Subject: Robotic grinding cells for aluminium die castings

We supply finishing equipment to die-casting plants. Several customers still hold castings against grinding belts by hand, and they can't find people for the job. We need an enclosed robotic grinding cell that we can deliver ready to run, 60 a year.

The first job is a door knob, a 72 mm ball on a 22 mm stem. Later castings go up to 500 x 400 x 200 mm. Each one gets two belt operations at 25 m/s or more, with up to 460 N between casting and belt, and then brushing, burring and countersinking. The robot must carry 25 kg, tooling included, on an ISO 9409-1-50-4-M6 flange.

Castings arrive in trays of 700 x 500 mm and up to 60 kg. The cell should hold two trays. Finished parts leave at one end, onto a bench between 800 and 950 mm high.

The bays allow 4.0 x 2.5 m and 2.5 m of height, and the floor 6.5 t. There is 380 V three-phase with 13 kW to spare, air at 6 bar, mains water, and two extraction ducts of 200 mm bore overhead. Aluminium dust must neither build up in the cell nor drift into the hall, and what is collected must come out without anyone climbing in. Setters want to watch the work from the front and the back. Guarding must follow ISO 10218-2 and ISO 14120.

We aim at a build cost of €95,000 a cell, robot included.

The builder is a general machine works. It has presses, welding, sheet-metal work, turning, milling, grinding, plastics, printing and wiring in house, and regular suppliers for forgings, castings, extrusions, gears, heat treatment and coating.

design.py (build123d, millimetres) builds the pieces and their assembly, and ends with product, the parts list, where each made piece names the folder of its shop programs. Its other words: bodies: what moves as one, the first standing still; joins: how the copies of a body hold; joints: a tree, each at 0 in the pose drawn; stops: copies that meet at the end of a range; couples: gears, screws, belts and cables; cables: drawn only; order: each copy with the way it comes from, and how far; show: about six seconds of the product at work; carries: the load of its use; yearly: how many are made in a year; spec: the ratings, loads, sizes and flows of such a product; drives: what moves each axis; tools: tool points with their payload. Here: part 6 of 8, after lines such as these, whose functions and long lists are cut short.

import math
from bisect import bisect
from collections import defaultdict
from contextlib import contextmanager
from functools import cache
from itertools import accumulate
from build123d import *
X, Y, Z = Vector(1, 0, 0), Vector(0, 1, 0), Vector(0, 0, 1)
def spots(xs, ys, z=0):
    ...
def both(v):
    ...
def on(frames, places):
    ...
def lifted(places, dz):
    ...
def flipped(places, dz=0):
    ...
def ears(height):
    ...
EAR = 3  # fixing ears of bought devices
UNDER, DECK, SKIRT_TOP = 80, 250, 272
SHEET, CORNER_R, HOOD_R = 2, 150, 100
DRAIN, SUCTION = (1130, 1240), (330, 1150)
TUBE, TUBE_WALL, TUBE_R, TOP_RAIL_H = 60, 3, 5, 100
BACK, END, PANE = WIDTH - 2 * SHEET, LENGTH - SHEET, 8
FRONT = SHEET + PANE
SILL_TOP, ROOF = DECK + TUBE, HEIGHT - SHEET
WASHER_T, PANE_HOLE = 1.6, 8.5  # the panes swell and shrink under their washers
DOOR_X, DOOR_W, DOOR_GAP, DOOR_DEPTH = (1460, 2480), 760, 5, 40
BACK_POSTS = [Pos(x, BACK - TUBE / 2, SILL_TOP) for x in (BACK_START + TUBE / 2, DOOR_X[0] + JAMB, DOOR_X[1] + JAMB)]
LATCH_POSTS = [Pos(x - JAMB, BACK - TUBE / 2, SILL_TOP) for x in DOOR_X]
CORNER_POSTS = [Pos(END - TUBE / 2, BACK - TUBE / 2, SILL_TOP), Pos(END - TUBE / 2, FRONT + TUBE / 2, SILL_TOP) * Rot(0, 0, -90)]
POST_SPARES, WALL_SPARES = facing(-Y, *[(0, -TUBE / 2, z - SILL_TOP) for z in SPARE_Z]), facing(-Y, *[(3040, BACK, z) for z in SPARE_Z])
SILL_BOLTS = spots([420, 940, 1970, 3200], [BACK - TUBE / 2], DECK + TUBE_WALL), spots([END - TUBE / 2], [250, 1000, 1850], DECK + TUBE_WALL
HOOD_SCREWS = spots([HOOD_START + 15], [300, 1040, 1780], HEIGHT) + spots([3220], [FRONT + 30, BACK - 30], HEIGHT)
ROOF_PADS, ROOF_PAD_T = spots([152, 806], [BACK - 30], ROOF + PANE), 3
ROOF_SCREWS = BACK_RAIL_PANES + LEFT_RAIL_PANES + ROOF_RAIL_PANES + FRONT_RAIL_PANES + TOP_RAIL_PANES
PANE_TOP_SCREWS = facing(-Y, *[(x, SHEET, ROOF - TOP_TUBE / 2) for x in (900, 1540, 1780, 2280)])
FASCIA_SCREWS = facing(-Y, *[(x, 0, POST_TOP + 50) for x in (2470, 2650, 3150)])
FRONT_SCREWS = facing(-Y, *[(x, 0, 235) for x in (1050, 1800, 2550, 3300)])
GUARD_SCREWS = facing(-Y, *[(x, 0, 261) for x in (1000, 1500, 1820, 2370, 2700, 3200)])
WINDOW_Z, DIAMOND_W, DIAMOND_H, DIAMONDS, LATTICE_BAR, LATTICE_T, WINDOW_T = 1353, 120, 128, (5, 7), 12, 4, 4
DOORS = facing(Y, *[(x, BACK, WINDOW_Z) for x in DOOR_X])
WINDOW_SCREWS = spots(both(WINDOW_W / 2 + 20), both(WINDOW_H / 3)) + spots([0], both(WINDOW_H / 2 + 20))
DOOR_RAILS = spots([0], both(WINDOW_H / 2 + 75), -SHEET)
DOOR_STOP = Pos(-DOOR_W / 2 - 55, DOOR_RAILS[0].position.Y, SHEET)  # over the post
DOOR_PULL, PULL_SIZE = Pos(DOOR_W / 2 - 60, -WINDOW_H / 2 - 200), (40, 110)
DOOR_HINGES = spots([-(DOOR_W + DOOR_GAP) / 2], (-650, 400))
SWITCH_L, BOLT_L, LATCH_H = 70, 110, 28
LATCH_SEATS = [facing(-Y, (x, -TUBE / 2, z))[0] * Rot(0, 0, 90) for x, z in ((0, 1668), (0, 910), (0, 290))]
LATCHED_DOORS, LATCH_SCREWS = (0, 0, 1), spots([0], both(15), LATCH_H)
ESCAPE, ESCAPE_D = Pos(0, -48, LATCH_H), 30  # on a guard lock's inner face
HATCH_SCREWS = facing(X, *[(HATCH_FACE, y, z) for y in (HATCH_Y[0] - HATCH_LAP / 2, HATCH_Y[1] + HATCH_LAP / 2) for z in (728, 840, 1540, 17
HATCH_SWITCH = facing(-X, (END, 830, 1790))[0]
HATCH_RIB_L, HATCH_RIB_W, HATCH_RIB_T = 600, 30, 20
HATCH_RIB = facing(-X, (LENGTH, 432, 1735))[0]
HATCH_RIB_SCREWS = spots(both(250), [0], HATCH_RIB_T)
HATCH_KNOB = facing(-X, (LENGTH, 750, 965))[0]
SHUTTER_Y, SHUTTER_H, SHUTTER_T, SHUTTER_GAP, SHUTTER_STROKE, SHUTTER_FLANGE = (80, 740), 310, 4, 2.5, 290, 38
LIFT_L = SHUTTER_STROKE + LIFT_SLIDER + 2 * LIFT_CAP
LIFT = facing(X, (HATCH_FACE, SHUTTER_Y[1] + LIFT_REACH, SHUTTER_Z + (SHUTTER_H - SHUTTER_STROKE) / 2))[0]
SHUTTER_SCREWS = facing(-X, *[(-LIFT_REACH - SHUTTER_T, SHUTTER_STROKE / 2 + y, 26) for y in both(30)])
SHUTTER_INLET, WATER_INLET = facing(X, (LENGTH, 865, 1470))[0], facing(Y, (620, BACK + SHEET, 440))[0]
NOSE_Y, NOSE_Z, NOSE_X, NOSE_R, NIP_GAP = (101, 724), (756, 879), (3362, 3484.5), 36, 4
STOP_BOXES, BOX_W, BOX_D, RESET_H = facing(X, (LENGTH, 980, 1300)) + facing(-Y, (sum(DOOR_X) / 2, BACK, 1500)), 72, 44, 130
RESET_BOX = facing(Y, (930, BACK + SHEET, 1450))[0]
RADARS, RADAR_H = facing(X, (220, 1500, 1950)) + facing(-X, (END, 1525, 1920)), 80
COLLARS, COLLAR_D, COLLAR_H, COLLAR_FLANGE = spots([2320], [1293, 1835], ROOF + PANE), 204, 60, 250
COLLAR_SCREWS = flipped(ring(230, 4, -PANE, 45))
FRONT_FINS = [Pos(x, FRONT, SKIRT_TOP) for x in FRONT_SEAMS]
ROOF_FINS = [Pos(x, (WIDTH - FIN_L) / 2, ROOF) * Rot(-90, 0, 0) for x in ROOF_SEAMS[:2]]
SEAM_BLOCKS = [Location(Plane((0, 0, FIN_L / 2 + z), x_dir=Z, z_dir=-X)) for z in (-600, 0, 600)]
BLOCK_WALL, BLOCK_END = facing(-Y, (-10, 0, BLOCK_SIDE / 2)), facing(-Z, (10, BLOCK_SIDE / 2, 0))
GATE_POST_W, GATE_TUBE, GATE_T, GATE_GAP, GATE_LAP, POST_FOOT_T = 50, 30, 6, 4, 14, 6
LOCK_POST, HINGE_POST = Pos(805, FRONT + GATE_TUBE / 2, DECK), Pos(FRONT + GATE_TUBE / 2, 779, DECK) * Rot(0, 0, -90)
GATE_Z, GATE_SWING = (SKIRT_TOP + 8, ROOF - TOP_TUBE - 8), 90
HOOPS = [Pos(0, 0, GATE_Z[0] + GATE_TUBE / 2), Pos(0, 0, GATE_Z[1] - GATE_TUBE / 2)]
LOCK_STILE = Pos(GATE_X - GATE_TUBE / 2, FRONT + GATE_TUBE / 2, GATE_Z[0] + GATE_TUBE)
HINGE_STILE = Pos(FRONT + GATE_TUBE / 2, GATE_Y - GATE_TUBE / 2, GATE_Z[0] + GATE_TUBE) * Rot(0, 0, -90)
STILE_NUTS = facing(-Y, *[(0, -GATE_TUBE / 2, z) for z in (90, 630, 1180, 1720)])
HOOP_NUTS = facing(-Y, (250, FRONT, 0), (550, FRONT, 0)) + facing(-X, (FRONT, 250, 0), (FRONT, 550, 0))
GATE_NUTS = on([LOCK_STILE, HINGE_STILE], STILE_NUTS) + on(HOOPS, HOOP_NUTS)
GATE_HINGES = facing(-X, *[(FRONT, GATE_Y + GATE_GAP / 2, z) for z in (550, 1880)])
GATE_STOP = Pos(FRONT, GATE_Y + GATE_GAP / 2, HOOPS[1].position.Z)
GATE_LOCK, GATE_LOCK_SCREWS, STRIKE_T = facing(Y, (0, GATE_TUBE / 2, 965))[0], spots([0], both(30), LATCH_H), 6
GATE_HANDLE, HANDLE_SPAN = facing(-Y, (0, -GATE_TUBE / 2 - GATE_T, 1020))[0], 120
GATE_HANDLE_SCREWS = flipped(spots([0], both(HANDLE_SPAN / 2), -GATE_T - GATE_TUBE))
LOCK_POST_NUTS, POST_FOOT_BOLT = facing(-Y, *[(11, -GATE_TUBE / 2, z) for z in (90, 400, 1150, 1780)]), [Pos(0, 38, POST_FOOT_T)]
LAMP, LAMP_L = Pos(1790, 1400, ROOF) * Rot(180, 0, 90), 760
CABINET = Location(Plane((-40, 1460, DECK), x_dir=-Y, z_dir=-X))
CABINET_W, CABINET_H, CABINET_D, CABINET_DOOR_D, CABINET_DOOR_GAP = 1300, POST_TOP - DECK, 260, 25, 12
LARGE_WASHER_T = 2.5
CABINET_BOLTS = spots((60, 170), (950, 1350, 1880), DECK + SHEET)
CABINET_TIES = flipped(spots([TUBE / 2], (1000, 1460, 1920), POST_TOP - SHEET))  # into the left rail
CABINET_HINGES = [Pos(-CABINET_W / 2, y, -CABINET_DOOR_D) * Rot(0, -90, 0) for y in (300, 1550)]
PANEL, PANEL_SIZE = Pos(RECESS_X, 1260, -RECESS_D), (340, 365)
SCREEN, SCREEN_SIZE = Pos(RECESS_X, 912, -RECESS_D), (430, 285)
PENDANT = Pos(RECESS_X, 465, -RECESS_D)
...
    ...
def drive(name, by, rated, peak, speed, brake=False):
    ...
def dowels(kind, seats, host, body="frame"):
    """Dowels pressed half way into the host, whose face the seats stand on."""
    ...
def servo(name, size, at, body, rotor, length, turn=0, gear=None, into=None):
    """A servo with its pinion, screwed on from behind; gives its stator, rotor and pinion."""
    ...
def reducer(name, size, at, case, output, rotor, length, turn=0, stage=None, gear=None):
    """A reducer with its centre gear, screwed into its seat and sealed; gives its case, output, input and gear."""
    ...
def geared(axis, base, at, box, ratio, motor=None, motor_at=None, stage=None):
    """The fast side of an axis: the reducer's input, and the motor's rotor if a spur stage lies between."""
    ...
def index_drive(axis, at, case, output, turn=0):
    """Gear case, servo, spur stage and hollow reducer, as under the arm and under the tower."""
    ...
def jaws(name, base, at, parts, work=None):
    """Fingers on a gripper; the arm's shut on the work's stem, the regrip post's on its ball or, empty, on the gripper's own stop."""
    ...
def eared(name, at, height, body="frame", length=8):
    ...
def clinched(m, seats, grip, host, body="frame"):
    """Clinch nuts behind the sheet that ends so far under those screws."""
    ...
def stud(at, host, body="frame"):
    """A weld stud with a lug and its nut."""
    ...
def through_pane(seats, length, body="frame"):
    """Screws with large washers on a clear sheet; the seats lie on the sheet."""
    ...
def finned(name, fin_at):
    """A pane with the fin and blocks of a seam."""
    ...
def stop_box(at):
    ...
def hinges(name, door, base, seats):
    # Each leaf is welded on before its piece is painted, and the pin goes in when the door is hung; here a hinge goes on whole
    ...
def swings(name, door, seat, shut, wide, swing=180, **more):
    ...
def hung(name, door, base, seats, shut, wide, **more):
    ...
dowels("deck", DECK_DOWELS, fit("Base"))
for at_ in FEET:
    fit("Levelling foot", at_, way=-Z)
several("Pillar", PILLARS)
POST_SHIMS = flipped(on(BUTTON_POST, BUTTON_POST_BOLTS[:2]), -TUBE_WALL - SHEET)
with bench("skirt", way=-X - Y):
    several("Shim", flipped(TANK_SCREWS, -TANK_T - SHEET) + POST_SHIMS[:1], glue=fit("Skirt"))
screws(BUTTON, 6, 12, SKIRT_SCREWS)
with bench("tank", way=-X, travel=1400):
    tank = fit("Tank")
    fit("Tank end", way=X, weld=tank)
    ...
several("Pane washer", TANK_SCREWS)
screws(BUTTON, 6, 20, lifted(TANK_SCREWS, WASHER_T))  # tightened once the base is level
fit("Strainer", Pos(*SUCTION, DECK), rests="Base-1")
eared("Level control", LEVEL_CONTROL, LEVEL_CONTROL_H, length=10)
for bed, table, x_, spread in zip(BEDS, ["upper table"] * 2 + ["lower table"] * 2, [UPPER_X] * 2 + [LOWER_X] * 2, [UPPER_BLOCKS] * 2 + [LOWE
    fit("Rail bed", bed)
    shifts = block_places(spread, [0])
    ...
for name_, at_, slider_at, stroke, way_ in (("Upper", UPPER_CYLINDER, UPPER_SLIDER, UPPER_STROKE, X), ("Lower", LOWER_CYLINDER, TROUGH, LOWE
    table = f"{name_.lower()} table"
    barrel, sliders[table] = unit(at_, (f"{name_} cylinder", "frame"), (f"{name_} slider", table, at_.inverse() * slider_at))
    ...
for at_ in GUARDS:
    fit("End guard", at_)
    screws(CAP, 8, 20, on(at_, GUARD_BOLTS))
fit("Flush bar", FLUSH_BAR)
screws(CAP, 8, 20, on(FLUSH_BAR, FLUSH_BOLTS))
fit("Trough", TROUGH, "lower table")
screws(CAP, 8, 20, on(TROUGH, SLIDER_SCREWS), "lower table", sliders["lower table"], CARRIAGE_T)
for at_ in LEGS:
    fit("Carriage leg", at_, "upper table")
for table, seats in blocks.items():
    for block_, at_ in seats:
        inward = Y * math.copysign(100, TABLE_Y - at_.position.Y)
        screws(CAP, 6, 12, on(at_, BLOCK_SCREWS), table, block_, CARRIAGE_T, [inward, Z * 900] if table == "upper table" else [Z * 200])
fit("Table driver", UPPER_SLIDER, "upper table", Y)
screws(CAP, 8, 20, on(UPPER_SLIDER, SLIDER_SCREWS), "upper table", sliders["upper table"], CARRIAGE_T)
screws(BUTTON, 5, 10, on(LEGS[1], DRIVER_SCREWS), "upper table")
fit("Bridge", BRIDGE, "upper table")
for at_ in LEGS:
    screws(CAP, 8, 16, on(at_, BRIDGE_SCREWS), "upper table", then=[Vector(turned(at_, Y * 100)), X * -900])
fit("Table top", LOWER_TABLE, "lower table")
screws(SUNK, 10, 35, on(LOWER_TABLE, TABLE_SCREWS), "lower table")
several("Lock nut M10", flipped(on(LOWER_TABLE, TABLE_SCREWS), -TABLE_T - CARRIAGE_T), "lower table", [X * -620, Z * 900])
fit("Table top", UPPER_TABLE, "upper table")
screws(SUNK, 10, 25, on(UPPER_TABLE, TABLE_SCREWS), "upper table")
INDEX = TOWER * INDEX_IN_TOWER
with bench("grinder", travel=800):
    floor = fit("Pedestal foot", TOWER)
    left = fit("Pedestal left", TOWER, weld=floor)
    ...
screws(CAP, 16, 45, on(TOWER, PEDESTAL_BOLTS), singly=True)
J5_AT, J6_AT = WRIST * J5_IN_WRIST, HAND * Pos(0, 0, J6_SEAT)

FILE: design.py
with bench("arm", travel=1500):
    fit("Conduit grip", J2_AT * CONDUIT_HOLE, "J1", press=fit("Shoulder", J2_AT, "J1"))
    j1_motor, j1_output = index_drive("J1", J1_AT, "J1", "frame", HEADING)
    fit("Foot", FOOT, way=-Z)
    screws(CAP, 12, 45, on(FOOT * J1_IN_FOOT, output_screws(J1, FOOT_ROOF)), "frame", j1_output, FOOT_ROOF)
    fit("Foot socket", FOOT * FOOT_SOCKET)
    screws(CAP, 4, 12, on(FOOT * FOOT_SOCKET, SOCKET_SCREWS))

    screws(BUTTON, 8, 16, on(J2_AT, J2_PORTS), "J1")
    j2_motor = servo("Large servo", LARGE_SERVO, J2_AT * J2_MOTOR, "J1", "J2 rotor", 25, -90)
    j2 = reducer("J2", J2, J2_AT, "J1", "J2", "J2 rotor", 30, 90 + LEAN)
    fit("Shoulder cover", J2_AT, "J1", -Z)
    screws(CAP, 5, 16, on(J2_AT, SHOULDER_COVER_SCREWS), "J1")
    fit("Lower arm", LOWER, "J2")
    screws(CAP, 12, 45, on(LOWER * Pos(0, 0, -J2["out"]), output_screws(J2, HUB_WALL)), "J2", j2[1], HUB_WALL)

    with bench("elbow", J3_AT, -Z):
        fit("J4 tube seal", J4_AT, "J3", press=fit("Elbow", J3_AT, "J3"))
        screws(BUTTON, 6, 12, on(J3_AT, J3_PORTS), "J3")
        j3_motor = servo("Elbow servo", ELBOW_SERVO, J3_AT * Pos(0, 0, J3_MOTOR_Z), "J3", "J3 rotor", 20)
        j3 = reducer("J3", J3, J3_AT, "J3", "J2", "J3 rotor", 25, 90 + LEAN)
        fit("Elbow cover", J3_AT, "J3", -Z)
        screws(CAP, 5, 16, on(J3_AT, ELBOW_COVER_SCREWS), "J3")
        fit("Junction", J3_AT * JUNCTION, "J3")
        screws(CAP, 5, 16, on(J3_AT * JUNCTION, spots(both(18), [0], 6)), "J3")
        screws(BUTTON, 6, 12, on(J4_AT, J4_PORTS), "J3")
        j4_motor = servo("Small servo", SMALL_SERVO, J4_AT * J4_MOTOR, "J3", "J4 rotor", 16, 180 / J4_STAGE["pinion"], "J4 pinion")
        j4 = reducer("J4", J4, J4_AT, "J3", "J4", "J4 input", 20, 0, J4_STAGE, "J4 gear")
        with bench("motor box", J4_AT, -Z):
            fit("Motor box", J4_AT, "J3")
            fit("Gear cover", J4_AT, "J3")
            screws(TAPPING, 4.2, 13, on(J4_AT, MOTOR_BOX_SCREWS), "J3")
        screws(CAP, 4, 12, on(J4_AT, GEAR_COVER_SCREWS), "J3")
    screws(CAP, 10, 40, on(J3_AT * Rot(0, 0, 90 + LEAN), output_screws(J3, HUB_WALL)), "J2", j3[1], HUB_WALL)
    for name_, hub_ in zip(("Shoulder hub cap", "Elbow hub cap"), HUBS):
        fit(name_, LOWER * Pos(hub_[0], 0, 0), "J2")
        screws(BUTTON, 4, 10, on(LOWER, hub_screws(hub_)), "J2")
    for at_ in on(LOWER, CLAMPS):
        fit("Conduit clamp", at_, "J2")
        screws(CAP, 5, 16, on(at_, spots([0], both(25), 8)), "J2")

    forearm_ = fit("Forearm", FORE, "J4")
    screws(CAP, 6, 25, on(J4_AT, output_screws(J4, FOREARM_ROOT)), "J4", j4[1], FOREARM_ROOT)
    dowels("wrist", on(WRIST, WRIST_DOWELS), forearm_, "J4")
    fit("Wrist arm", WRIST, "J4", X)
    screws(CAP, 8, 30, on(WRIST, WRIST_BOLTS), "J4")
    with bench("J5 drive", J5_AT, -Z):
        j5 = unit(J5_AT, ("J5 reducer case", "J4"), ("J5 reducer output", "J5"), ("J5 reducer input", "J5 rotor", J5_MOTOR))
        j5_motor = servo("Small servo", SMALL_SERVO, J5_AT * J5_MOTOR, "J4", "J5 rotor", 16, into=j5[0])
    screws(CAP, 5, 55, on(J5_AT, J5_SCREWS), "J4")

    with bench("hand", HAND, -Y):
        housing_ = fit("Hand housing", HAND, "J5")
        dowels("hand", [HAND * HAND_SIDE * HAND_DOWEL], housing_, "J5")
        inner_, outer_ = unit(HAND * Pos(0, 0, J6_BEARING_Z), ("J6 bearing inner", "J6 rotor"), ("J6 bearing outer", "J5"))
        fit("J6 liner", HAND, "J5", glue=housing_)
        j6_motor = [fit("J6 stator", HAND, "J5", glue=housing_)]
        with bench("J6 shaft", HAND):
            shaft_ = fit("J6 shaft", HAND, "J6 rotor", press=inner_)
            j6_motor.append(fit("J6 rotor", HAND, "J6 rotor", -Z, glue=shaft_))
        j6 = reducer("J6", J6, J6_AT, "J5", "J6", "J6 rotor", 16)
        brake_disc = unit(HAND, ("J6 brake", "J5"), ("J6 brake disc", "J6 rotor"), way=-Z)[1]
        encoder_ring = unit(HAND, ("J6 encoder", "J5"), ("J6 encoder ring", "J6 rotor"), way=-Z)[1]
        joins += [[outer_, housing_, "press"], *[[part_, shaft_, "glue"] for part_ in (j6[2], brake_disc, encoder_ring)]]  # glue: retaining compound
        screws(CAP, 3, 35, on(HAND, BRAKE_SCREWS), "J5")
        fit("Hand cap", HAND, "J5", -Z)
        screws(CAP, 4, 12, on(HAND, HAND_CAP_SCREWS), "J5")
        with bench("flange and tube", TOOL):
            fit("J6 tube", TOOL, "J6", -Z, glue=fit("Tool flange", TOOL, "J6"))
        screws(CAP, 4, 16, on(TOOL, FLANGE_SCREWS), "J6", j6[1], FLANGE_T - 5)
    screws(CAP, 6, 70, on(J5_AT, J5_OUTPUT_SCREWS), "J5")
    fit("Wrist cover", WRIST, "J4", Y)
    screws(BUTTON, 4, 10, on(WRIST, WRIST_COVER_SCREWS), "J4")

    changer = unit(TOOL, ("Changer master", "J6"), ("Changer plate", "J6"), ("Changer module", "J6"))
    screws(CAP, 6, 20, on(TOOL, MASTER_SCREWS), "J6")
    fit("Gripper bracket", TOOL, "J6")
    screws(CAP, 6, 20, on(TOOL, CHANGER_SCREWS), "J6", changer[1], BRACKET_T)
    gripper_ = unit(GRIPPER, ("Gripper body", "J6"), ("Gripper jaw", "jaw 1"), ("Gripper jaw", "jaw 2", Rot(0, 0, 180)), way=-Z)
    screws(CAP, 5, 20, on(GRIPPER, GRIPPER_SCREWS), "J6", gripper_[0], BRACKET_T)
    jaws("jaw", "J6", GRIPPER, gripper_, "Door knob-1")
    fit("Jaw guard", GRIPPER, "J6")
    screws(TAPPING, 4.2, 16, on(GRIPPER, CONE_SCREWS), "J6")
    fit("Door knob", GRIPPER, "J6")
screws(CAP, 16, 55, on(FOOT, FOOT_BOLTS), singly=True)

# The ranges are the arm's own; the controller's two-channel zone monitor keeps it off the deck, the walls and the roof, and trips the safety relay.
joint("J1", "frame", TURRET, (-170 - HEADING, 170 - HEADING))
joint("J2", "J1", J2_AT, (-160 - LEAN, 100 - LEAN))
joint("J3", "J2", J3_AT, (-190 + LEAN, 268 + LEAN))
joint("J4", "J3", J4_AT, both(200))
joint("J5", "J4", J5_AT, (WRIST_BEND - 140, WRIST_BEND + 140))
joint("J6", "J5", J6_AT, both(270))
geared("J2", "J1", J2_AT, j2, 141)
geared("J3", "J3", J3_AT, j3, -125)
geared("J4", "J3", J4_AT, j4, 27, j4_motor, J4_AT * J4_MOTOR, J4_STAGE)
geared("J5", "J4", J5_AT * J5_MOTOR, j5, 60)
geared("J6", "J5", J6_AT, j6, -50)
drive("J1", j1_motor, 980, 2450, 210, True)
drive("J2", j2_motor, 1440, 4000, 210, True)
drive("J3", j3_motor, 495, 1230, 265, True)
drive("J4", j4_motor[:2], 70, 200, 420, True)
drive("J5", j5_motor, 55, 160, 420, True)
drive("J6", j6_motor, 39, 98, 720, True)

# ---------------------------------------------------------------- regrip post, pump, water curtain and ducts

with bench("regrip post"):
    floor = fit("Regrip foot", REGRIP)
    post_ = fit("Regrip post", REGRIP, weld=floor)
    fit("Regrip cap", REGRIP, weld=post_)
    fit("Regrip gusset", REGRIP, weld=[floor, post_])
    face_ = Pos(0, 0, SWIVEL_FACE)
    swivel = unit(REGRIP * SWIVEL, ("Swivel case", "frame"), ("Swivel rotor", "regrip", face_), ("Swivel jaw", "regrip jaw 1", face_), ("Swivel jaw", "regrip jaw 2", face_ * Rot(0, 0, 180)))
    screws(CAP, 8, 25, on(REGRIP * SWIVEL, SWIVEL_SCREWS))
    jaws("regrip jaw", "regrip", REGRIP * SWIVEL * face_, swivel[1:])
screws(CAP, 12, 35, on(REGRIP, REGRIP_BOLTS))
joint("regrip", "frame", REGRIP * SWIVEL, (0, 180))
drive("regrip", swivel[:2], 6, 6, 180)

fit("Pump stand", PUMP)
screws(CAP, 8, 20, on(PUMP, PUMP_BOLTS))
unit(PUMP, ("Pump motor", "frame"), ("Pump head", "frame"), ("Pump cowl", "frame"))
screws(CAP, 6, 12, on(PUMP, PUMP_SCREWS))
for at_ in DUCTS:
    fit("Duct", at_)
    screws(BUTTON, 6, 12, on(at_, DUCT_SCREWS))

with bench("water curtain"):
    floor = fit("Curtain floor", CURTAIN)
    shell = fit("Curtain", CURTAIN, way=Y, weld=floor)
    clinched(6, on(CURTAIN * FAN, FAN_SCREWS), FAN_FLANGE + CURTAIN_T, shell)
    clinched(4, on(AIR_SWITCH, ears(AIR_SWITCH_H)), EAR + CURTAIN_T, shell)
    for at_ in on(CURTAIN, MIST_BAFFLES):
        fit("Mist baffle", at_, way=Vector(turned(at_.inverse(), -X)), weld=shell)
    pool_ = fit("Weir pool", CURTAIN, weld=shell)
    with bench("weir", CURTAIN):
        clinched(6, on(CURTAIN * CLEAN_OUT, CLEAN_OUT_SCREWS), 2 * SHEET, fit("Weir", CURTAIN, weld=[shell, pool_]))
    clinched(4, on(FLOW_SWITCH, ears(FLOW_SWITCH_H)), EAR + CURTAIN_T, shell)
    fit("Outfall nipple", CURTAIN * OUTFALL, weld=fit("Sump wall", CURTAIN, weld=[shell, floor]))
    fit("Feed nipple", CURTAIN * FEED, weld=fit("Curtain top", CURTAIN, way=Y, weld=[shell, pool_]))
    fit("Extract fan", CURTAIN * FAN)
    screws(BUTTON, 6, 16, on(CURTAIN * FAN, FAN_SCREWS))
    fit("Weir cover", CURTAIN * CLEAN_OUT)
    screws(BUTTON, 6, 12, on(CURTAIN * CLEAN_OUT, CLEAN_OUT_SCREWS))
screws(CAP, 8, 20, CURTAIN_BOLTS)
eared("Flow switch", FLOW_SWITCH, FLOW_SWITCH_H, length=10)
eared("Air switch", AIR_SWITCH, AIR_SWITCH_H, length=10)
fit("Tread plate")
screws(BUTTON, 8, 16, lifted(PILLARS, PILLAR_H + TREAD_T))
fit("Drain elbow", Pos(*DRAIN, DECK), glue="Base-1")  # on a bead of sealant

# ---------------------------------------------------------------- conveyor

ROLLERS = [CONVEYOR * Pos(x, 0, 0) * Rot(-90, 0, 0) for x in (0, CONVEYOR_L)]
with bench("conveyor"):
    clinched(6, on(CONVEYOR, BED_SCREWS), BEAM_W + BED_T, fit("Conveyor bed", CONVEYOR))
    for s_ in (-1, 1):
        fit("Conveyor beam", CONVEYOR * Pos(0, s_ * BEAM_Y, 0), way=Y * s_)
    screws(HEX, 6, 40, on(CONVEYOR, BED_SCREWS))
    stubs, tubes = [], []
    for name_, at_, far_stub in zip(("tail roller", "conveyor"), ROLLERS, ("Roller stub", "Drive stub")):
        with bench(name_):
            tubes.append(fit("Roller tube", at_, name_))
            stubs += [(fit(stub, at_ * turn * Pos(0, 0, CONVEYOR_W / 2), name_, weld=tubes[-1]), name_) for stub, turn in (("Roller stub", Rot(180, 0, 0)), (far_stub, Rot(0, 0, 0)))]
        joint(name_, "frame", at_)
    band = new("Conveyor belt", ROLLERS[0], "frame")
    benches[-1].append({"put": [band], "in_place": "threaded"})  # and spliced on the conveyor
    for k_, (at_, (stub, name_)) in enumerate(zip(on(CONVEYOR, END_PLATES), stubs)):
        inner_, _ = unit(at_ * Pos(0, 0, -END_PLATE_T / 2), ("Roller bearing inner", name_), ("Roller bearing outer", "frame"))
        joins.append([inner_, stub, "press"])
        fit("End plate", at_)
        if stub.startswith("Drive"):
            gearmotor = unit(at_, ("Gearmotor", "frame"), ("Gearmotor sleeve", name_))
            screws(CAP, 8, 35, on(at_, GEARMOTOR_SCREWS))
            fit("Cross pin", at_ * Pos(0, 0, -END_PLATE_T / 2) * CROSS_PIN * Pos(0, 0, -30), name_, press=stub)
        else:
            screws(CAP, 8, 30, on(at_, END_PLATE_SCREWS))
    for at_ in on(CONVEYOR, END_PLATES[:2]):
        fit("Jack block", at_)
        screws(CAP, 8, 30, [at_ * TAKE_UP_BOLT])
        screws(HEX, 6, 40, on(at_, JACK_SCREWS))
    for at_ in on(CONVEYOR, GUIDES):
        fit("Guide", at_)
        screws(BUTTON, 5, 10, on(at_, GUIDE_SCREWS))
    for k_, (x_, rungs) in enumerate(zip(TRESTLES_X, ((110, 330, 540), (110, 520)))):
        with bench(f"trestle {k_ + 1}", way=-Z):
            legs = []
            for at_, foot_at in zip(on(CONVEYOR, TOP_PADS[2 * k_:2 * k_ + 2]), on(CONVEYOR, FOOT_PADS[2 * k_:2 * k_ + 2])):
                legs.append(fit("Trestle leg", at_))
                fit("Foot pad", foot_at, way=-Z, weld=legs[-1])
                pad_ = fit("Brace pad" if k_ else "Top pad", at_, weld=legs[-1])
                if k_:
                    fit("Brace", at_ * BRACE_AT, way=Y, weld=[legs[-1], pad_])
                else:
                    for a_ in (0, 180):
                        fit("Leg gusset", at_ * Rot(0, 0, a_), way=X - Z, weld=[legs[-1], pad_])
            for drop in rungs:
                fit("Trestle rung", CONVEYOR * Pos(x_, 0, -drop), way=X, weld=legs)
    screws(CAP, 6, 16, on(CONVEYOR, on(TOP_PADS, PAD_SCREWS)))
screws(CAP, 10, 30, on(CONVEYOR, on(FOOT_PADS, PAD_BOLT)))
couples.append({"follows": "tail roller", "drive": "conveyor", "between": tubes, "belt": band})
drive("conveyor", gearmotor, 12, 24, 250, True)

# ---------------------------------------------------------------- control cabinet

with bench("cabinet", CABINET):
    shell = fit("Cabinet", CABINET)
    clinched(4, on(RADARS[0], ears(RADAR_H)), EAR + SHEET, shell)
    with bench("mounting plate", CABINET):
        backing = fit("Mounting plate", CABINET, weld=shell)
        for at_ in on(CABINET * BOARD, BOARD_HOLES):
            fit("Standoff", at_ * Pos(0, 0, -MOUNTING_T), way=-Z, press=backing)
    fit("Cabinet rim", CABINET, weld=shell)
    stud(CABINET_EARTH, shell)
    stud(STAY_ENDS[0], shell)
    clinched(4, SIDE_DEVICES, EAR + SHEET, shell)
    clinched(4, SIDE_SPARES, SHEET, shell)
    screws(BUTTON, 4, 8, SIDE_SPARES)
    clinched(4, on(SIDE_COVER, SIDE_COVER_SCREWS), 2 * SHEET, shell)
    for name_, size_ in GEAR.items():
        for at_ in on(CABINET, gear_seats(name_)):
            eared(name_, at_, size_[1])
    fit("Driver board", CABINET * BOARD * Pos(0, 0, STANDOFF_H - MOUNTING_T))
    screws(CAP, 3, 8, on(CABINET * BOARD, lifted(BOARD_HOLES, STANDOFF_H - MOUNTING_T + BOARD_T)))
    for at_ in SENSOR_INLETS:
        fit("Sensor bush", at_, snap=shell)
    for name_, (x_, _) in zip(("Wide grommet", "Narrow grommet", "Side grommet"), CABLE_SLOTS):
        fit(name_, CABINET * Pos(x_, SLOT_Y, SHEET - CABINET_D), snap=shell)
    eared("Radar", RADARS[0], RADAR_H)
    fit("Side cover", SIDE_COVER)
    screws(BUTTON, 4, 8, on(SIDE_COVER, SIDE_COVER_SCREWS))
    for at_, size_, names in ((MAIN_SWITCH, MAIN_SWITCH_SIZE, ("Main switch", "Main switch handle")), *[(outlet_, VENT_SIZE, ("Outlet filter",)) for outlet_ in OUTLETS]):
        screws(BUTTON, 4, 10, on(at_, studs(size_)), into=unit(at_, *[(name_, "frame") for name_ in names])[0], grip=SHEET, then=[Y * -60, X * -500])
    for at_ in (MAINS, AIR_IN):
        fit("Gland", at_)
        fit("Gland nut", at_, way=[Z * -80, Y * 200, Vector(turned(at_.inverse(), X * -500))])
    buffer_ = fit("Cabinet buffer", CABINET * DOOR_BUFFER, glue=shell)
several("Floor washer", CABINET_BOLTS, then=[Z * 45, X * -500])
screws(CAP, 10, 25, lifted(CABINET_BOLTS, LARGE_WASHER_T), then=[Z * 45, X * -500])
several("Lug", [BASE_EARTH])
screws(CAP, 6, 12, [BASE_EARTH * Pos(0, 0, LUG_T)])

# ---------------------------------------------------------------- room

with bench("room frame", way=[Z * 300, X * 155, Z * 2200]):
    back_sill = fit("Back sill")
    end_sill = fit("End sill", weld=back_sill)
    posts = [fit("Post", at_, weld=back_sill) for at_ in BACK_POSTS] + [fit("Latch post", at_, weld=back_sill) for at_ in LATCH_POSTS]
    corners_ = [fit("Corner post", at_, weld=sill) for at_, sill in zip(CORNER_POSTS, (back_sill, end_sill))]
    fit("End rail", way=X, weld=corners_)
    rails = [fit("Back rail", weld=posts + corners_[:1]), fit("Front rail", weld=corners_[1])]
    left_rail = fit("Left rail", weld=rails[0])
    top_rail = fit("Top rail", weld=[left_rail, rails[1]])
    lock_post, hinge_post = (fit(name, at, way=-Z, weld=top_rail) for name, at in (("Lock post", LOCK_POST), ("Hinge post", HINGE_POST)))
    for post_, at_ in ((lock_post, LOCK_POST), (hinge_post, HINGE_POST)):
        fit("Post foot", at_, way=-Z, weld=post_)
    gate_stop = fit("Gate stop", GATE_STOP, way=-X, weld=hinge_post)
    fit("Roof rail", weld=rails)
    fit("Hood rail", weld=rails)
    stud(FRAME_EARTH, posts[0])
    for name_, seats_ in NUTS.items():
        several("Rivet nut M6", seats_, crimp=f"{name_}-1")
    for post_, at_ in zip(posts + corners_, BACK_POSTS + LATCH_POSTS + CORNER_POSTS):
        several("Rivet nut M6", on(at_, POST_NUTS), crimp=post_)
    for post_, at_ in zip(posts, BACK_POSTS):
        several("Rivet nut M6", on(at_, POST_SPARES), crimp=post_)
    screws(BUTTON, 6, 16, on(BACK_POSTS, POST_SPARES))
    several("Rivet nut M4", SOUNDER_NUTS, crimp="Left rail-1")
for seats_, way_ in zip(SILL_BOLTS, (Y, X)):
    screws(CAP, 10, 25, seats_, then=[Z * TUBE, way_ * 300])
screws(BUTTON, 6, 16, CABINET_TIES, then=[Z * -60, X * -500])
screws(CAP, 8, 20, on([LOCK_POST, HINGE_POST], POST_FOOT_BOLT))
eared("Hydrogen detector", DETECTOR, DETECTOR_H)
eared("Scanner", SCANNER, SCANNER_H)
with bench("cabinet door", CABINET, [X * -25, Z * 300]):
    leaf_ = fit("Cabinet door", CABINET, "cabinet door")
    recess_ = fit("Recess", CABINET, "cabinet door", -Z, weld=leaf_)
    fit("Door gasket", CABINET, "cabinet door", -Z, glue=leaf_)
    for at_ in (DOOR_EARTH, STAY_ENDS[1]):
        stud(at_, leaf_, "cabinet door")
    several("Weld stud", on(CABINET * REEL, REEL_STUDS), "cabinet door", weld=leaf_)
    clinched(4, on(CABINET * HOOK, HOOK_SCREWS), 2 * SHEET, recess_, "cabinet door")
    fit("Pendant bush", CABINET * PENDANT_INLET, "cabinet door", travel=30, snap=recess_)
    fit("Pendant reel", CABINET * REEL, "cabinet door")
    several("Lock nut M6", on(CABINET * REEL, lifted(REEL_STUDS, EAR)), "cabinet door")
    for at_, size_, names in ((PANEL, PANEL_SIZE, ("Touch panel", "Touch glass")), (SCREEN, SCREEN_SIZE, ("Screen", "Screen glass")), *[(vent, VENT_SIZE, ("Filter fan",)) for vent in VENTS]):
        housing_, *glass = unit(CABINET * at_, *[(name_, "cabinet door") for name_ in names])
        joins += [[pane_, housing_, "glue"] for pane_ in glass]
        screws(BUTTON, 4, 10, on(CABINET * at_, studs(size_)), "cabinet door", housing_, SHEET)
    unit(CABINET * PANEL * PANEL_STOP, ("Stop button", "cabinet door"), ("Stop button head", "cabinet door"))
    lock_, handle_ = unit(CABINET * LOCK, ("Cabinet lock", "cabinet door"), ("Lock handle", "cabinet latch"))
    screws(BUTTON, 4, 10, on(CABINET * LOCK, LOCK_SCREWS), "cabinet door", lock_, SHEET)
    fit("Lock tongue", CABINET * LOCK, "cabinet latch", -Z)
    screws(BUTTON, 6, 12, flipped([CABINET * LOCK], TONGUE_Z - TONGUE_T), "cabinet latch", handle_, 0.5)
    hook_ = fit("Pendant hook", CABINET * HOOK, "cabinet door")
    screws(BUTTON, 4, 8, on(CABINET * HOOK, HOOK_SCREWS), "cabinet door")
    pendant_ = unit(CABINET * PENDANT, *[(name_, "cabinet door") for name_ in ("Pendant", "Pendant glass", "Pendant keypad")], ("Pendant stop", "cabinet door", Pos(52, 112, PENDANT_T)), way=[Y * 12, Z * 200])[0]
    joins.append([pendant_, hook_, "rests"])
# A wire stay between two studs holds this door at 110 degrees; its range is listed to the hinges' end
hung("cabinet door", leaf_, shell, on(CABINET, CABINET_HINGES), shell, buffer_, after={"cabinet latch": 90})
joint("cabinet latch", "cabinet door", CABINET * LOCK, (0, 90), holds_by=[handle_, lock_])
stops.extend({"joint": "cabinet latch", "at": end, "between": [handle_, lock_]} for end in (0, 90))
eared("Sounder", SOUNDER, SOUNDER_L, length=16)
latches = []
for name_, k_, seat_ in zip(("Interlock", "Door bolt", "Interlock"), LATCHED_DOORS, LATCH_SEATS):
    at_ = LATCH_POSTS[k_] * seat_
    several("Rivet nut M6", on(at_, LATCH_NUTS), crimp=f"Latch post-{k_ + 1}")
    latches.append(unit(at_, (name_, "frame"), *[("Escape button", "frame", ESCAPE)] * (name_ == "Interlock"), travel=100)[0])
    screws(CAP, 6, 45, on(at_, LATCH_SCREWS))
with bench("back wall", way=Y):
    wall_ = fit("Back wall")
    clinched(4, BACK_WALL_DEVICES, EAR + SHEET, wall_)
    clinched(6, WALL_SPARES, SHEET, wall_)
    screws(BUTTON, 6, 12, WALL_SPARES)
    stop_box(STOP_BOXES[1])
    eared("Reset box", RESET_BOX, RESET_H)
    fit("Wall bush", WATER_INLET, snap=wall_)
screws(BUTTON, 6, 16, BACK_WALL_SCREWS)
with bench("end wall", way=X):
    wall_ = fit("End wall")
    clinched(4, END_WALL_DEVICES, EAR + SHEET, wall_)
    clinched(6, HATCH_SCREWS + on(FAN_COVER, FAN_COVER_SCREWS), 2 * SHEET, wall_)
    eared("Hatch switch", HATCH_SWITCH, SWITCH_L)
    eared("Radar", RADARS[1], RADAR_H)
    stop_box(STOP_BOXES[0])
    fit("Wall bush", SHUTTER_INLET, snap=wall_)
screws(BUTTON, 6, 16, END_WALL_SCREWS)
fit("Fan cover", FAN_COVER)
screws(BUTTON, 6, 12, on(FAN_COVER, FAN_COVER_SCREWS))
with bench("hatch", way=X):
    hatch_ = fit("Hatch")
    guard_ = fit("Head guard", way=X, weld=hatch_)
    for y_ in (NOSE_Y[0], NOSE_Y[1] + SHEET):
        fit("Head cheek", Pos(0, y_, 0), way=X, weld=[hatch_, guard_])
    fit("Shutter guide", way=X, weld=hatch_)
    clinched(4, on(LIFT, ears(LIFT_L)), EAR + SHEET, hatch_)
    clinched(6, on(HATCH_RIB, HATCH_RIB_SCREWS), HATCH_RIB_T + SHEET, hatch_)
    fit("Hatch rib", HATCH_RIB)
    screws(BUTTON, 6, 25, on(HATCH_RIB, HATCH_RIB_SCREWS))
    screws(BUTTON, 6, 12, flipped([HATCH_KNOB], -SHEET), into=fit("Hatch knob", HATCH_KNOB), grip=SHEET)
    fit("Shutter", body="shutter", way=[Y * 30, X * 200])
    lift_, carriage_ = unit(LIFT, ("Shutter cylinder", "frame"), ("Shutter slider", "shutter"))
    screws(BUTTON, 4, 8, on(LIFT, ears(LIFT_L)))
    screws(CAP, 5, 16, on(LIFT, SHUTTER_SCREWS), "shutter", carriage_, SHUTTER_T)
screws(BUTTON, 6, 12, HATCH_SCREWS)
joint("shutter", "frame", LIFT, (0, SHUTTER_STROKE), -Y, "slide")
stops.extend({"joint": "shutter", "at": end, "between": [carriage_, lift_]} for end in (0, SHUTTER_STROKE))
drive("shutter", (lift_, carriage_), 50, 50, 300, True)  # with its own 25 N, less the seals' drag, it shuts with under the 75 N that ISO 14120 allows
for k_, at_ in enumerate(DOORS):
    name_ = f"door {k_ + 1}"
    buffer_ = fit("Door buffer", at_ * DOOR_STOP, glue="Back wall-1")
    with bench(name_, at_):
        leaf_ = fit("Door", at_, name_)
        for rail_at in on(at_, DOOR_RAILS):
            fit("Door rail", rail_at, name_, -Z, weld=leaf_)
        for door_, seat_ in zip(LATCHED_DOORS, LATCH_SEATS):
            if door_ == k_:
                fit("Strike plate", at_ * Pos(DOOR_W / 2 - SHEET, SILL_TOP + seat_.position.Z - WINDOW_Z, -DOOR_DEPTH), name_, -Z, weld=leaf_)
        hung(name_, leaf_, posts[k_ + 1], on(at_, DOOR_HINGES), latches[2 * k_], buffer_)
        fit("Window", at_, name_, -Z)
        fit("Lattice", at_, name_, -Z)
        screws(BUTTON, 4, 10, on(at_, WINDOW_SCREWS), name_)
        screws(BUTTON, 5, 10, on(at_ * DOOR_PULL, PULL_SCREWS), name_, fit("Door pull", at_ * DOOR_PULL, name_, -Z), SHEET)

for name_, at_ in zip(("End pane", "Front pane"), FRONT_FINS[::-1]):
    with bench(name_.lower(), way=-Y):
        finned(name_, at_)
fit("Post pane", way=[Z * 30, Y * -300])
through_pane(on(on(FRONT_FINS, SEAM_BLOCKS), lifted(BLOCK_WALL, PANE)), 20)
through_pane(PANE_TOP_SCREWS + LOCK_POST_SCREWS, 25)
with bench("fascia", way=-Y):
    several("Shim", POST_SHIMS[1:], glue=fit("Fascia"))
screws(BUTTON, 6, 12, FRONT_SCREWS)
screws(BUTTON, 6, 20, GUARD_SCREWS)
ALONG_THE_PANE = [Y * 110, Z * 140, X * -3600]
several("Pane washer", flipped(GUARD_SCREWS, -FRONT), then=ALONG_THE_PANE)
several("Lock nut M6", flipped(GUARD_SCREWS, -FRONT - WASHER_T), then=ALONG_THE_PANE)
screws(BUTTON, 6, 25, FASCIA_SCREWS)
unit(LOCK_POST * GATE_LOCK, ("Loading lock", "frame"), ("Escape button", "frame", Pos(38, 0, LATCH_H)), travel=100)
screws(CAP, 6, 45, on(LOCK_POST * GATE_LOCK, GATE_LOCK_SCREWS))
with bench("loading door", way=[Vector(-30, -20, 0), X * -1000]):
    hoops_ = [fit("Door hoop", HOOPS[0], "loading door")]
    stiles_ = [fit("Door stile", at, "loading door", weld=hoops_) for at in (LOCK_STILE, HINGE_STILE)]
    hoops_.append(fit("Door hoop", HOOPS[1], "loading door", weld=stiles_))
    fit("Strike plate", LOCK_POST * GATE_LOCK * Pos(GATE_POST_W / 2 + GATE_GAP + 32, 0, 0), "loading door", weld=stiles_[0])
    hinges("loading door", stiles_[1], hinge_post, GATE_HINGES)
    for tubes_, seats_, nuts_ in ((stiles_, (LOCK_STILE, HINGE_STILE), STILE_NUTS), (hoops_, HOOPS, HOOP_NUTS)):
        for tube_, at_ in zip(tubes_, seats_):
            several("Rivet nut M6", on(at_, nuts_), "loading door", crimp=tube_)
    leaf_ = fit("Loading door", body="loading door", way=[Vector(-30, -30, 0), X * -1000])
    through_pane(lifted(GATE_NUTS, GATE_T), 20, "loading door")
    handle_at = LOCK_STILE * GATE_HANDLE
    screws(CAP, 6, 45, on(handle_at, GATE_HANDLE_SCREWS), "loading door", fit("Bow handle", handle_at, "loading door"), GATE_T + GATE_TUBE)
swings("loading door", leaf_, GATE_HINGES[0], lock_post, gate_stop, GATE_SWING)
with bench("button post", way=-Y):
    post_ = fit("Button post", BUTTON_POST)
    for k_, at_ in reversed(list(enumerate(on(BUTTON_POST, BUTTONS)))):
        name_ = "Push button" if k_ else "Stop button"
        unit(at_, (name_, "frame"), (f"{name_} head", "frame"))
        fit("Button nut", at_, way=-Z, travel=150)
    fit("Post cover", BUTTON_POST * POST_WINDOW)
    screws(BUTTON, 4, 8, on(BUTTON_POST * POST_WINDOW, POST_COVER_SCREWS))
    fit("Button post cap", BUTTON_POST * Pos(0, 0, BUTTON_POST_Z[1]), press=post_)
screws(CAP, 8, 20, on(BUTTON_POST, BUTTON_POST_BOLTS))
fit("Post bush", BUTTON_POST * flipped(POST_INLET, -TUBE_WALL - SHEET)[0], travel=100, snap=post_)
fit("Hood", way=X + Z)
screws(BUTTON, 6, 16, HOOD_SCREWS)
fit("End roof")
with bench("roof"):
    finned("Roof", ROOF_FINS[1])
    eared("Lamp", LAMP, LAMP_L, length=16)
    several("Lock nut M4", flipped(on(LAMP, ears(LAMP_L)), -EAR - PANE))
    for k_, at_ in enumerate(COLLARS):
        with bench(f"collar {k_ + 1}"):
            fit("Collar", at_, weld=fit("Collar flange", at_))
        several("Pane washer", on(at_, COLLAR_SCREWS))
        screws(BUTTON, 6, 16, lifted(on(at_, COLLAR_SCREWS), WASHER_T))
with bench("middle roof"):
    finned("Middle roof", ROOF_FINS[0])
fit("Corner roof")
for at_ in ROOF_PADS:
    fit("Roof pad", at_)
several("Pane washer", ROOF_SCREWS)
screws(BUTTON, 6, 25, lifted(ROOF_SCREWS, WASHER_T) + lifted(ROOF_PADS, ROOF_PAD_T))
through_pane(on(on(ROOF_FINS, SEAM_BLOCKS), lifted(BLOCK_WALL, PANE)), 20)


# ================================================================ electrics, air and water
# 380 to 400 V, three phases and earth, 34 A: mains cable, main switch, breakers, then
#   - the 24 V 40 A power supply (6 A breaker) and its fuse block (two cores of 10 mm2),
#   - the inverters of the pump and the extract fan (10 A), which run on through a stop, and
#   - two safety contactors in series (40 A, 10 mm2) and the branch breakers: the six-axis amplifier (25 A, 4 mm2), three servo drives (10 A, 1.5 mm2) and the conveyor's inverter (6 A, 1 mm2).
# Earth bar: the mains earth, and a lead each to the cabinet, its door, the frame and the base; each motor is earthed through its own lead.
# Six-axis amplifier, 40 A peak an axis: trunk cable, foot socket, then one lead each to J1 to J6 (phases, earth, brake, encoder).
# Servo drives, 24 A peak: one lead each to the tower's motor and the two belt motors (phases, earth, encoder).
# Inverters, 2 A: one lead each to the conveyor's motor, the pump and the extract fan.
# 24 V, 40 A, ahead of the contactors, one fuse each: PLC, robot controller, safety relay, vision computer, valve island, lamp, filter fans, the amplifier's logic and brakes (10 A),
#   and the logic of each servo drive and of the conveyor's inverter, so that all stay on the bus through a stop; displays and pendant are fed by their hosts.
#   Controls, displays, lamp and fans take 332 W, the motor brakes 142, the drives' logic 95, and PLC, relay, contactors, locks, valves and sensors 135: 704 of 960 W.
# Driver board, four outputs of 1 A, fed from the safety relay's delayed output: one lead each to the brakes of the tower and the two belts, and one spare.
# Safety relay, 22 of 28 two-channel inputs: four stop buttons (cabinet, post, conveyor's end, inside), three guard locks, hatch switch, shutter switch, scanner, two radars, lock-out key, mode key,
#   the contactors' mirror contacts, the dump valve's monitor, the drives' standstill, the collector's chain, and from the robot controller the pendant's stop, its enabling switch, the zone monitor and its standstill.
#   Out, at once: the stop inputs of the robot controller and the three servo drives, which brake under power (the belts within 1 s), the conveyor's torque off, the valve island's coils and the dump valve.
#     The tables' valves go to their shut centre and their brakes close: with its tray, the upper table stops within 50 mm. The tensioners' check valves, the shutter's clamp and the grippers' springs hold on.
#   Out, after 2 s: both contactor coils and the brakes' supply.
#   The guard locks let go only when the drives stand, the air is down and the air motors have had 20 s to run down (the sander takes about 13); from inside, a lock's escape button opens it at any time.
#   Nothing starts again until both radars and the scanner see no one, and the reset at the opened door is pressed: beside the rear doors, or the post's lowest button. Whoever goes in takes the lock-out key along.
#   Shutter: arm, tower, belts and air motors run only while it is shut and clamped. Finished parts gather on the conveyor, and it opens for them at the tray change.
#   Tray change: the drives stand under power with their standstill watched and the air is dumped; the contactors stay in, and the cycle goes on at the reset.
#   Teaching: with the mode key turned and the enabling switch held half way, the arm and the tower jog at 250 mm/s with a door open; belts, tables and air motors stay off.
# PLC: the post's upper three buttons, hydrogen detector, sounder, level control, the end sensors of tables and shutter, and a bus lead to each valve block, which reads its floats and belt-break switches.
#   Level, flow and suction must be in range for grinding to start or go on; at low level the fill valve opens, and at the lowest the pump stops.
# Field bus: PLC, the inverters of pump, fan and conveyor and the three servo drives in a chain; PLC to robot controller; camera to vision computer to robot controller.
# Air, 6 bar: service unit, valve island, then both tables and their brakes, the shutter (2.5 bar) and its clamp, regrip post, nozzles, and feeds to the valves on the tool changer, the tower and the tool station.
# Water, 60 l/min from strainer and pump: 40 to the flow switch, the weir's pool, down the weir's face, sump and drain; 20 to the flush bar, along the deck and down its drains; all over two settling baffles in the tank.
#   The level control keeps the water 115 above the shop's floor while the pump runs; the tank has room for all that runs back at a stop.
# The room itself is the dust hood: the collector's fan, and the works' ducts on the two collars, draw air in at every gap.
# Leads and hoses end at the faces of their units; plugs, push-in fittings, hose clips and ties are left off

cables, leaving, ORIGIN = [], [], Location()
OUTSIDE = -CABINET_D - 10
POWER, EARTH, SIGNAL, HOSE, WATER = "black rubber", "#9cc030 plastic", "#585c60 rubber", "#202428 plastic", "#404848 rubber"


def cable(d, finish, *runs, bend=0):
    """Runs are (body, frame, corner, ...); the corners are rounded to three diameters and more, or like those of a conduit of size bend."""
    corners = [(body, Vector(point(frame, *p))) for body, frame, *points in runs for p in points]
    spans = [b - a for (_, a), (_, b) in zip(corners, corners[1:])]
    leaving.extend((*run[-1][:2], d) for run in runs if run[1] is CABINET and run[-1][2] == OUTSIDE)
    through = [[corners[0][0], xyz(corners[0][1]), xyz(spans[0].normalized())]]
    for (body, p), a, b in zip(corners[1:], spans, spans[1:]):
        reach = min((bend or d) * max(3.5 * math.tan(math.radians(a.get_angle(b) / 2)), 1), 0.48 * a.length, 0.48 * b.length)
        through += [[body, xyz(p + way * reach * s), xyz(way)] for way, s in ((a.normalized(), -1), (b.normalized(), 1))]
    cables.append({"d": d, "finish": finish, "through": through + [[corners[-1][0], xyz(corners[-1][1]), xyz(spans[-1].normalized())]]})


def terminal(name, k=0, side=-1, dx=0, out=0):
    """A place on the lower or upper face of a unit in the cabinet, or so far out from it."""
    _, h, depth, seats = GEAR[name]
    return seats[k][0] + dx, seats[k][1] + side * (h / 2 + out), MOUNTING_Z + depth / 2

def lead(name, k=0, side=-1, dx=0, lane=-85):
    """From a terminal out to the free plane in front of the switchgear."""
    x, y, z = terminal(name, k, side, dx, 60)
    return [terminal(name, k, side, dx), (x, y, z), (x, y, lane)]


def board_lead(at):
    return [point(BOARD, *at, z) for z in (STANDOFF_H + 4, 153)]


def wire(d, start, end, finish=POWER):
    cable(d, finish, ("frame", CABINET, *start, *end[::-1]))


def outlet(start, y, z):
    """From a terminal down the cabinet and out through a slot in its back, at y and z of the cell."""
    x = CABINET.position.Y - y
    return "frame", CABINET, *start, (x, 190, start[-1][2]), (x, z - DECK, start[-1][2]), (x, z - DECK, OUTSIDE)


def plug(size, out=0):
    return tuple(servo_plug(size) - X * out)


# In the cabinet
cable(22, POWER, ("frame", ORIGIN, (900, 2260, 11), (600, 2260, 11), (600, 2260, 420), (60, 2260, 420), (60, 2020, 420), (60, 2020, 1200), (100, 2065, 1400)), ("frame", MAIN_SWITCH, (0, -MAIN_SWITCH_D / 2, -45)))
cable(16, POWER, ("frame", MAIN_SWITCH, (0, MAIN_SWITCH_D / 2, -45), (0, 110, -45)), ("frame", CABINET, terminal("Breakers", dx=-30, out=100), terminal("Breakers", dx=-30)))
cable(16, HOSE, ("frame", ORIGIN, (900, 2200, 8), (560, 2200, 8), (560, 2200, 420), (140, 2200, 420), (140, 1420, 420)), ("frame", CABINET, terminal("Air service unit", out=120), terminal("Air service unit")))
wire(12, lead("Air service unit", side=1, dx=40), lead("Valve island", side=1, dx=-70), HOSE)
wire(4, lead("Safety relay", dx=-6, lane=-72), lead("Air service unit", side=1, dx=-40, lane=-72), SIGNAL)
wire(5, lead("PLC", dx=60, lane=-66), lead("Valve island", side=1, dx=70, lane=-66), SIGNAL)
cable(6, EARTH, ("frame", MAIN_SWITCH, (18, -24, -62), (18, -120, -62)), ("frame", CABINET, (-590, 1100, -110), (-590, 402, -85), *lead("Earth bar", side=1, dx=-80)[::-1]))
LUG_END, LUG_TAIL = (LUG_L, 0, 4.2), (LUG_L + 40, 0, 4.2)
cable(4, EARTH, ("frame", CABINET, *lead("Earth bar", dx=-80), (-560, 290, -100)), ("frame", CABINET_EARTH, (LUG_L + 40, 0, 40), LUG_TAIL, LUG_END))
cable(4, EARTH, ("frame", CABINET, *lead("Earth bar", dx=-60), (-600, 200, -85), (-600, 260, -50)), ("cabinet door", DOOR_EARTH, (LUG_L + 60, 50, 20), LUG_TAIL, LUG_END))
cable(4, EARTH, outlet(lead("Earth bar", dx=-40), 1990, 330), ("frame", FRAME_EARTH, (LUG_L + 60, 0, 30), LUG_TAIL, LUG_END))
cable(4, EARTH, outlet(lead("Earth bar", dx=-20), BASE_EARTH.position.Y, 275), ("frame", BASE_EARTH, (LUG_L + 16, 0, 3.2), (LUG_L, 0, 3.2)))
cable(3, "stainless steel", ("frame", STAY_ENDS[0], LUG_END, (70, 0, 8), (220, 0, 80)), ("cabinet door", STAY_ENDS[1], (220, 0, 14), LUG_END))
wire(16, lead("Breakers", side=1), lead("Contactor", 0, 1))
wire(8, lead("Breakers", side=1, dx=-50, lane=-65), lead("Power supply", side=1, lane=-65))
wire(16, lead("Contactor", 0), lead("Contactor", 1, dx=-15))
wire(16, lead("Contactor", 1, dx=15), lead("Branch breakers", side=1, dx=-90))
wire(14, lead("Branch breakers", dx=-90), lead("Servo amplifier", side=1, dx=170))
for k_ in range(3):
    wire(9, lead("Branch breakers", dx=40 * k_ - 40, lane=-70), lead("Servo drive", k_, 1, lane=-70))
    wire(9, lead("Breakers", dx=30 * k_, lane=-90) if k_ else lead("Branch breakers", dx=90, lane=-90), lead("Inverter", k_, 1, lane=-90))
for k_ in range(2):
    wire(5, lead("Safety relay", side=1, dx=12 * k_ - 18, lane=-60 - 10 * k_), lead("Contactor", k_, 1, 24, -60 - 10 * k_), SIGNAL)
for dx_ in both(5):
    wire(7, lead("Power supply", dx=dx_, lane=-78), lead("Fuse block", side=1, dx=dx_ - 50, lane=-78), SIGNAL)
for k_, (name_, n_, dx_) in enumerate((("Servo amplifier", 0, 120), *[("Servo drive", k, 34) for k in range(3)], ("Inverter", 0, 34))):
    wire(5 if k_ else 7, lead("Fuse block", dx=20 * k_ - 50, lane=-62), lead(name_, n_, -1, dx_, -62), SIGNAL)
wire(5, lead("Safety relay", dx=36, lane=-64), lead("Valve island", side=1, dx=40, lane=-64), SIGNAL)
wire(4, lead("Safety relay", dx=44, lane=-68), lead("Inverter", 0, -1, -30, -68), SIGNAL)
for k_, name_ in enumerate(("PLC", "Robot controller", "Safety relay", "Vision computer", "Valve island")):
    wire(5, lead("Fuse block", side=1, dx=10 * k_ - 30, lane=-78), lead(name_, side=-1 if name_ in ("PLC", "Safety relay") else 1, dx=10, lane=-78), SIGNAL)
wire(7, lead("Safety relay", side=1, dx=4, lane=-56), lead("Robot controller", side=1, dx=-60, lane=-56), SIGNAL)
wire(4, lead("Safety relay", side=1, dx=12, lane=-75), lead("PLC", side=1, dx=-110, lane=-75), SIGNAL)
wire(5, lead("Vision computer", side=1, dx=-60, lane=-62), lead("Robot controller", side=1, dx=130, lane=-62), SIGNAL)
STOP_CHAIN = [lead("Safety relay", dx=-16, lane=-58), *[lead("Servo drive", k, 1, dx, -58) for k in range(3) for dx in both(20)]]
BUS_CHAIN = [lead("PLC", dx=-70, lane=-60), *[lead(name, k, side, dx, -60) for name, side in (("Inverter", 1), ("Servo drive", -1)) for k in (2, 1, 0) for dx in (24, -24)]]
for chain in (STOP_CHAIN, BUS_CHAIN):
    for start_, end_ in zip(chain[::2], chain[1::2]):
        wire(5, start_, end_, SIGNAL)
wire(6, lead("Robot controller"), lead("Servo amplifier", side=1, dx=-100), SIGNAL)
wire(6, lead("PLC", dx=-90, lane=-95), lead("Robot controller", side=1, dx=90, lane=-95), SIGNAL)
for start_, at_ in ((lead("Safety relay", side=1, dx=20), BOARD_SUPPLY), (lead("PLC", dx=-115), BOARD_INPUTS)):
    wire(4, start_, board_lead(at_), SIGNAL)
for start_, at_, z_ in ((lead("PLC", side=1, dx=-60), PANEL, 0), (lead("Vision computer"), SCREEN, 0), (lead("Safety relay", dx=-12), PANEL * PANEL_STOP, -40), (lead("Safety relay", dx=-30), PANEL * Pos(8, 0), 0), *[(lead("Fuse block", side=1, dx=30), vent, -52) for vent in VENTS]):
    cable(5, SIGNAL, ("frame", CABINET, *start_, (-610, 1450, -85), (-610, 1150, -60)), ("cabinet door", CABINET, (-560, 1000, -45), (-120, at_.position.Y, -84), (*tuple(at_.position)[:2], -92), point(at_, 0, 0, z_)))
cable(8, SIGNAL, ("frame", CABINET, *lead("Robot controller", dx=-110), (-610, 900, -85), (-610, 600, -60)),
      ("cabinet door", CABINET, (-560, 450, -45), (-300, 140, -45)), ("cabinet door", CABINET * REEL, (-REEL_D / 2, 0, 43)))
cable(8, SIGNAL, ("cabinet door", CABINET * REEL, (REEL_MOUTH, -REEL_D / 2, 18)), ("cabinet door", CABINET * PENDANT, (0, -178, 30)))

# The arm
SOCKET_IN = (-FOOT_SIDE / 2 + 14, 44)
cable(20, POWER, outlet(lead("Servo amplifier"), ARM_AT[1], DECK + 44), ("frame", FOOT * FOOT_SOCKET, (0, 0, SOCKET_H)))
cable(6, HOSE, outlet(lead("Valve island", dx=-5), ARM_AT[1] - 20, DECK + 44), ("frame", FOOT * FOOT_SOCKET, (20, 0, SOCKET_H)))


def through_j1(x, y):
    return ("frame", FOOT, (SOCKET_IN[0], y, SOCKET_IN[1]), (x, y, SOCKET_IN[1]), (x, y, 110)), ("J1", TURRET, (x, y, 235))


# The conduit's loops follow all of J2, and J3 from 65 degrees below its place to 235 above; the controller keeps J3 within that, though the joint is listed with the bare arm's range
UP_THE_ARM = (("J1", TURRET, (0, -NECK_HALF, 285), (0, -120, 285), (20, -150, 245), (40, -350, 240)), ("J2", LOWER * CLAMPS[0], (-70, 0, 20), (60, 0, 20)), ("J2", LOWER, (400, 122, 112)),
              ("J2", LOWER * CLAMPS[1], (-70, 0, 20), (185, 0, 20)), ("J2", LOWER, (805, -80, 130), (735, -85, -5)), ("J3", J3_AT * JUNCTION, (0, -125, 23), (0, -48, 23)))
cable(CONDUIT_D, POWER, *UP_THE_ARM)
for d_, finish_, at_ in ((14, POWER, (0, -8)), (6, HOSE, (13, -14))):
    cable(d_, finish_, *through_j1(*at_), ("J1", TURRET, (*at_, 285)), *UP_THE_ARM, bend=CONDUIT_D)
cable(9, POWER, *through_j1(10, 10), ("J1", TURRET, (10, 10, 295)), ("J1", J2_AT * J2_MOTOR, (-75, 0, -45), (-75, 0, -0.54 * LARGE_SERVO["length"])))
cable(9, POWER, *through_j1(-10, 10), ("J1", TURRET, (-10, 10, 300), (-18, 50, 375), (-20, SHOULDER_L - J2_SEAT + 45, J2_UP - 30), (-260, SHOULDER_L - J2_SEAT + 45, J2_UP - 30)), ("J1", J1_AT * J1_MOTOR, plug(LARGE_SERVO, 55), plug(LARGE_SERVO)))


def from_junction(dx, dy):
    return "J3", J3_AT * JUNCTION, (dx, dy, 0), (dx, dy, -ELBOW_NECK_HALF + dy)


def to_wrist(dx, dy):
    return from_junction(dx, dy), ("J3", J3_AT, (152 + dx, 92, -J3_SEAT + dy), (152 + dx, J4_UP + dx, -J3_SEAT + dy), (J4_SEAT, J4_UP + dx, -J3_SEAT + dy)), ("J4", WRIST, (WRIST_ROOT - 40, dy, dx), (-270, dy, dx))


def to_hand(dx, dy, side):
    return *to_wrist(dx, dy), ("J4", WRIST, (-215, 25 + dy, 36 * side), (-150, 86 + dy, 36 * side), (-120, 88 + dy, 36 * side), (-96, 100 + dy, 27 * side), (-68, 123, (22 + dy) * side), (dy, 123, 3 * side), (dy, 75, 3 * side))


cable(7, POWER, from_junction(0, -6), ("J3", J3_AT, (105, 5, -J3_SEAT - 20), (60, 20, -105), (50, 62, -125), (-20, 64, -130), (-95, 55, -140)), ("J3", J3_AT * Pos(0, 0, J3_MOTOR_Z), plug(ELBOW_SERVO, 35), plug(ELBOW_SERVO)))
cable(6, POWER, from_junction(-6, 3), ("J3", J3_AT, (146, 92, -J3_SEAT - 12), (146, 170, -J3_SEAT - 5)), ("J3", J4_AT * J4_MOTOR, (-60, 0, -48), plug(SMALL_SERVO, 20), plug(SMALL_SERVO)))
cable(6, POWER, *to_wrist(0, 6), ("J4", J5_AT * J5_MOTOR, plug(SMALL_SERVO, 35), plug(SMALL_SERVO)))
cable(5, POWER, *to_hand(6, 0, 1), ("J5", HAND, (0, 45, 3), (0, STATOR_D / 2, 3)))
cable(4, SIGNAL, *to_hand(6, 5, 1), ("J5", HAND, (3, 45, 0), (3, 45, -62), (3, 23, -70), (3, 23, BRAKE_Z - BRAKE_H - ENCODER_H)))
for finish_, s_ in ((HOSE, -1), (SIGNAL, 1)):
    cable(4, finish_, *to_hand(-2, 3 * s_ - 3, -1), ("J5", HAND, (3 * s_ - 1, 42, -3), (3 * s_ - 1, 42, -78), (2.2 * s_, 0, -78), (2.2 * s_, 0, 20)), ("J6", TOOL, (2.2 * s_, 0, -10), (2.2 * s_, 0, MASTER_H)))
for s_ in (-1, 1):  # behind the bracket, away from the belt
    cable(6, HOSE, ("J6", TOOL, (70, 34 * s_, 76), (70, 80 * s_, 76), (GRIPPER_X - 30, 80 * s_, 76)), ("J6", GRIPPER, (0, 95 * s_, -30), (0, GRIPPER_D / 2 * s_, -30)))


# Along the back wall to the tower, the regrip post, the conveyor and the fan
def duct_run(start, k):
    y, z = DUCTS[1].position.Y - 35 + 14 * (k % 6), DECK + 33 + 11 * (k // 6)
    return outlet(start, y, z), ("frame", ORIGIN, (2060, y, z))


def to_tower(start, k, x, y):
    lane = 14 * (k - 3)
    return *duct_run(start, k), ("frame", TOWER, (lane, DUCTS[1].position.Y - TOWER.position.Y - 35 + 14 * k, DECK + 32), (lane, 190, DECK + 32), (x, y + 110, 400), (x, y, 520), (x, y, 850)), ("tower", TOWER, (x, y, COLUMN_FLOOR + 5))


cable(11, POWER, *duct_run(lead("Servo drive", 0), 0), ("frame", TOWER, (-80, 850, DECK + 32), (-80, 190, DECK + 32), (-80, 100, 400), (-100, -270, 500)), ("frame", INDEX * J1_MOTOR, plug(LARGE_SERVO, 60), plug(LARGE_SERVO)))
for k_, head_ in enumerate(HEADS):
    cable(11, POWER, *to_tower(lead("Servo drive", k_ + 1), k_ + 1, 28 * k_ - 14, 0), ("tower", TOWER * head_ * BELT_MOTOR, plug(LARGE_SERVO, 55), plug(LARGE_SERVO)))
BRAKE_LEAD = [(-LARGE_SERVO["side"] / 2 - out, 0, -0.78 * LARGE_SERVO["length"]) for out in (60, 0)]
cable(4, SIGNAL, *duct_run(board_lead(BOARD_OUTPUTS[0]), 0), ("frame", TOWER, (-90, 850, DECK + 32), (-90, 190, DECK + 32), (-90, 100, 400), (-110, -270, 500)), ("frame", INDEX * J1_MOTOR, *BRAKE_LEAD))
for k_, head_ in enumerate(HEADS):
    cable(4, SIGNAL, *to_tower(board_lead(BOARD_OUTPUTS[k_ + 1]), k_ + 1, 28 * k_ - 14, 10), ("tower", TOWER * head_ * BELT_MOTOR, *BRAKE_LEAD))
cable(7, SIGNAL, *to_tower(lead("Vision computer", dx=60), 3, -4, 16), ("tower", TOWER, (-6, 86, 1050), (-6, 86, 1260), (0, 0, 1700), (0, 0, 1915), (-290, 100, 1915), (-290, 100, COLUMN_TOP - 10)))
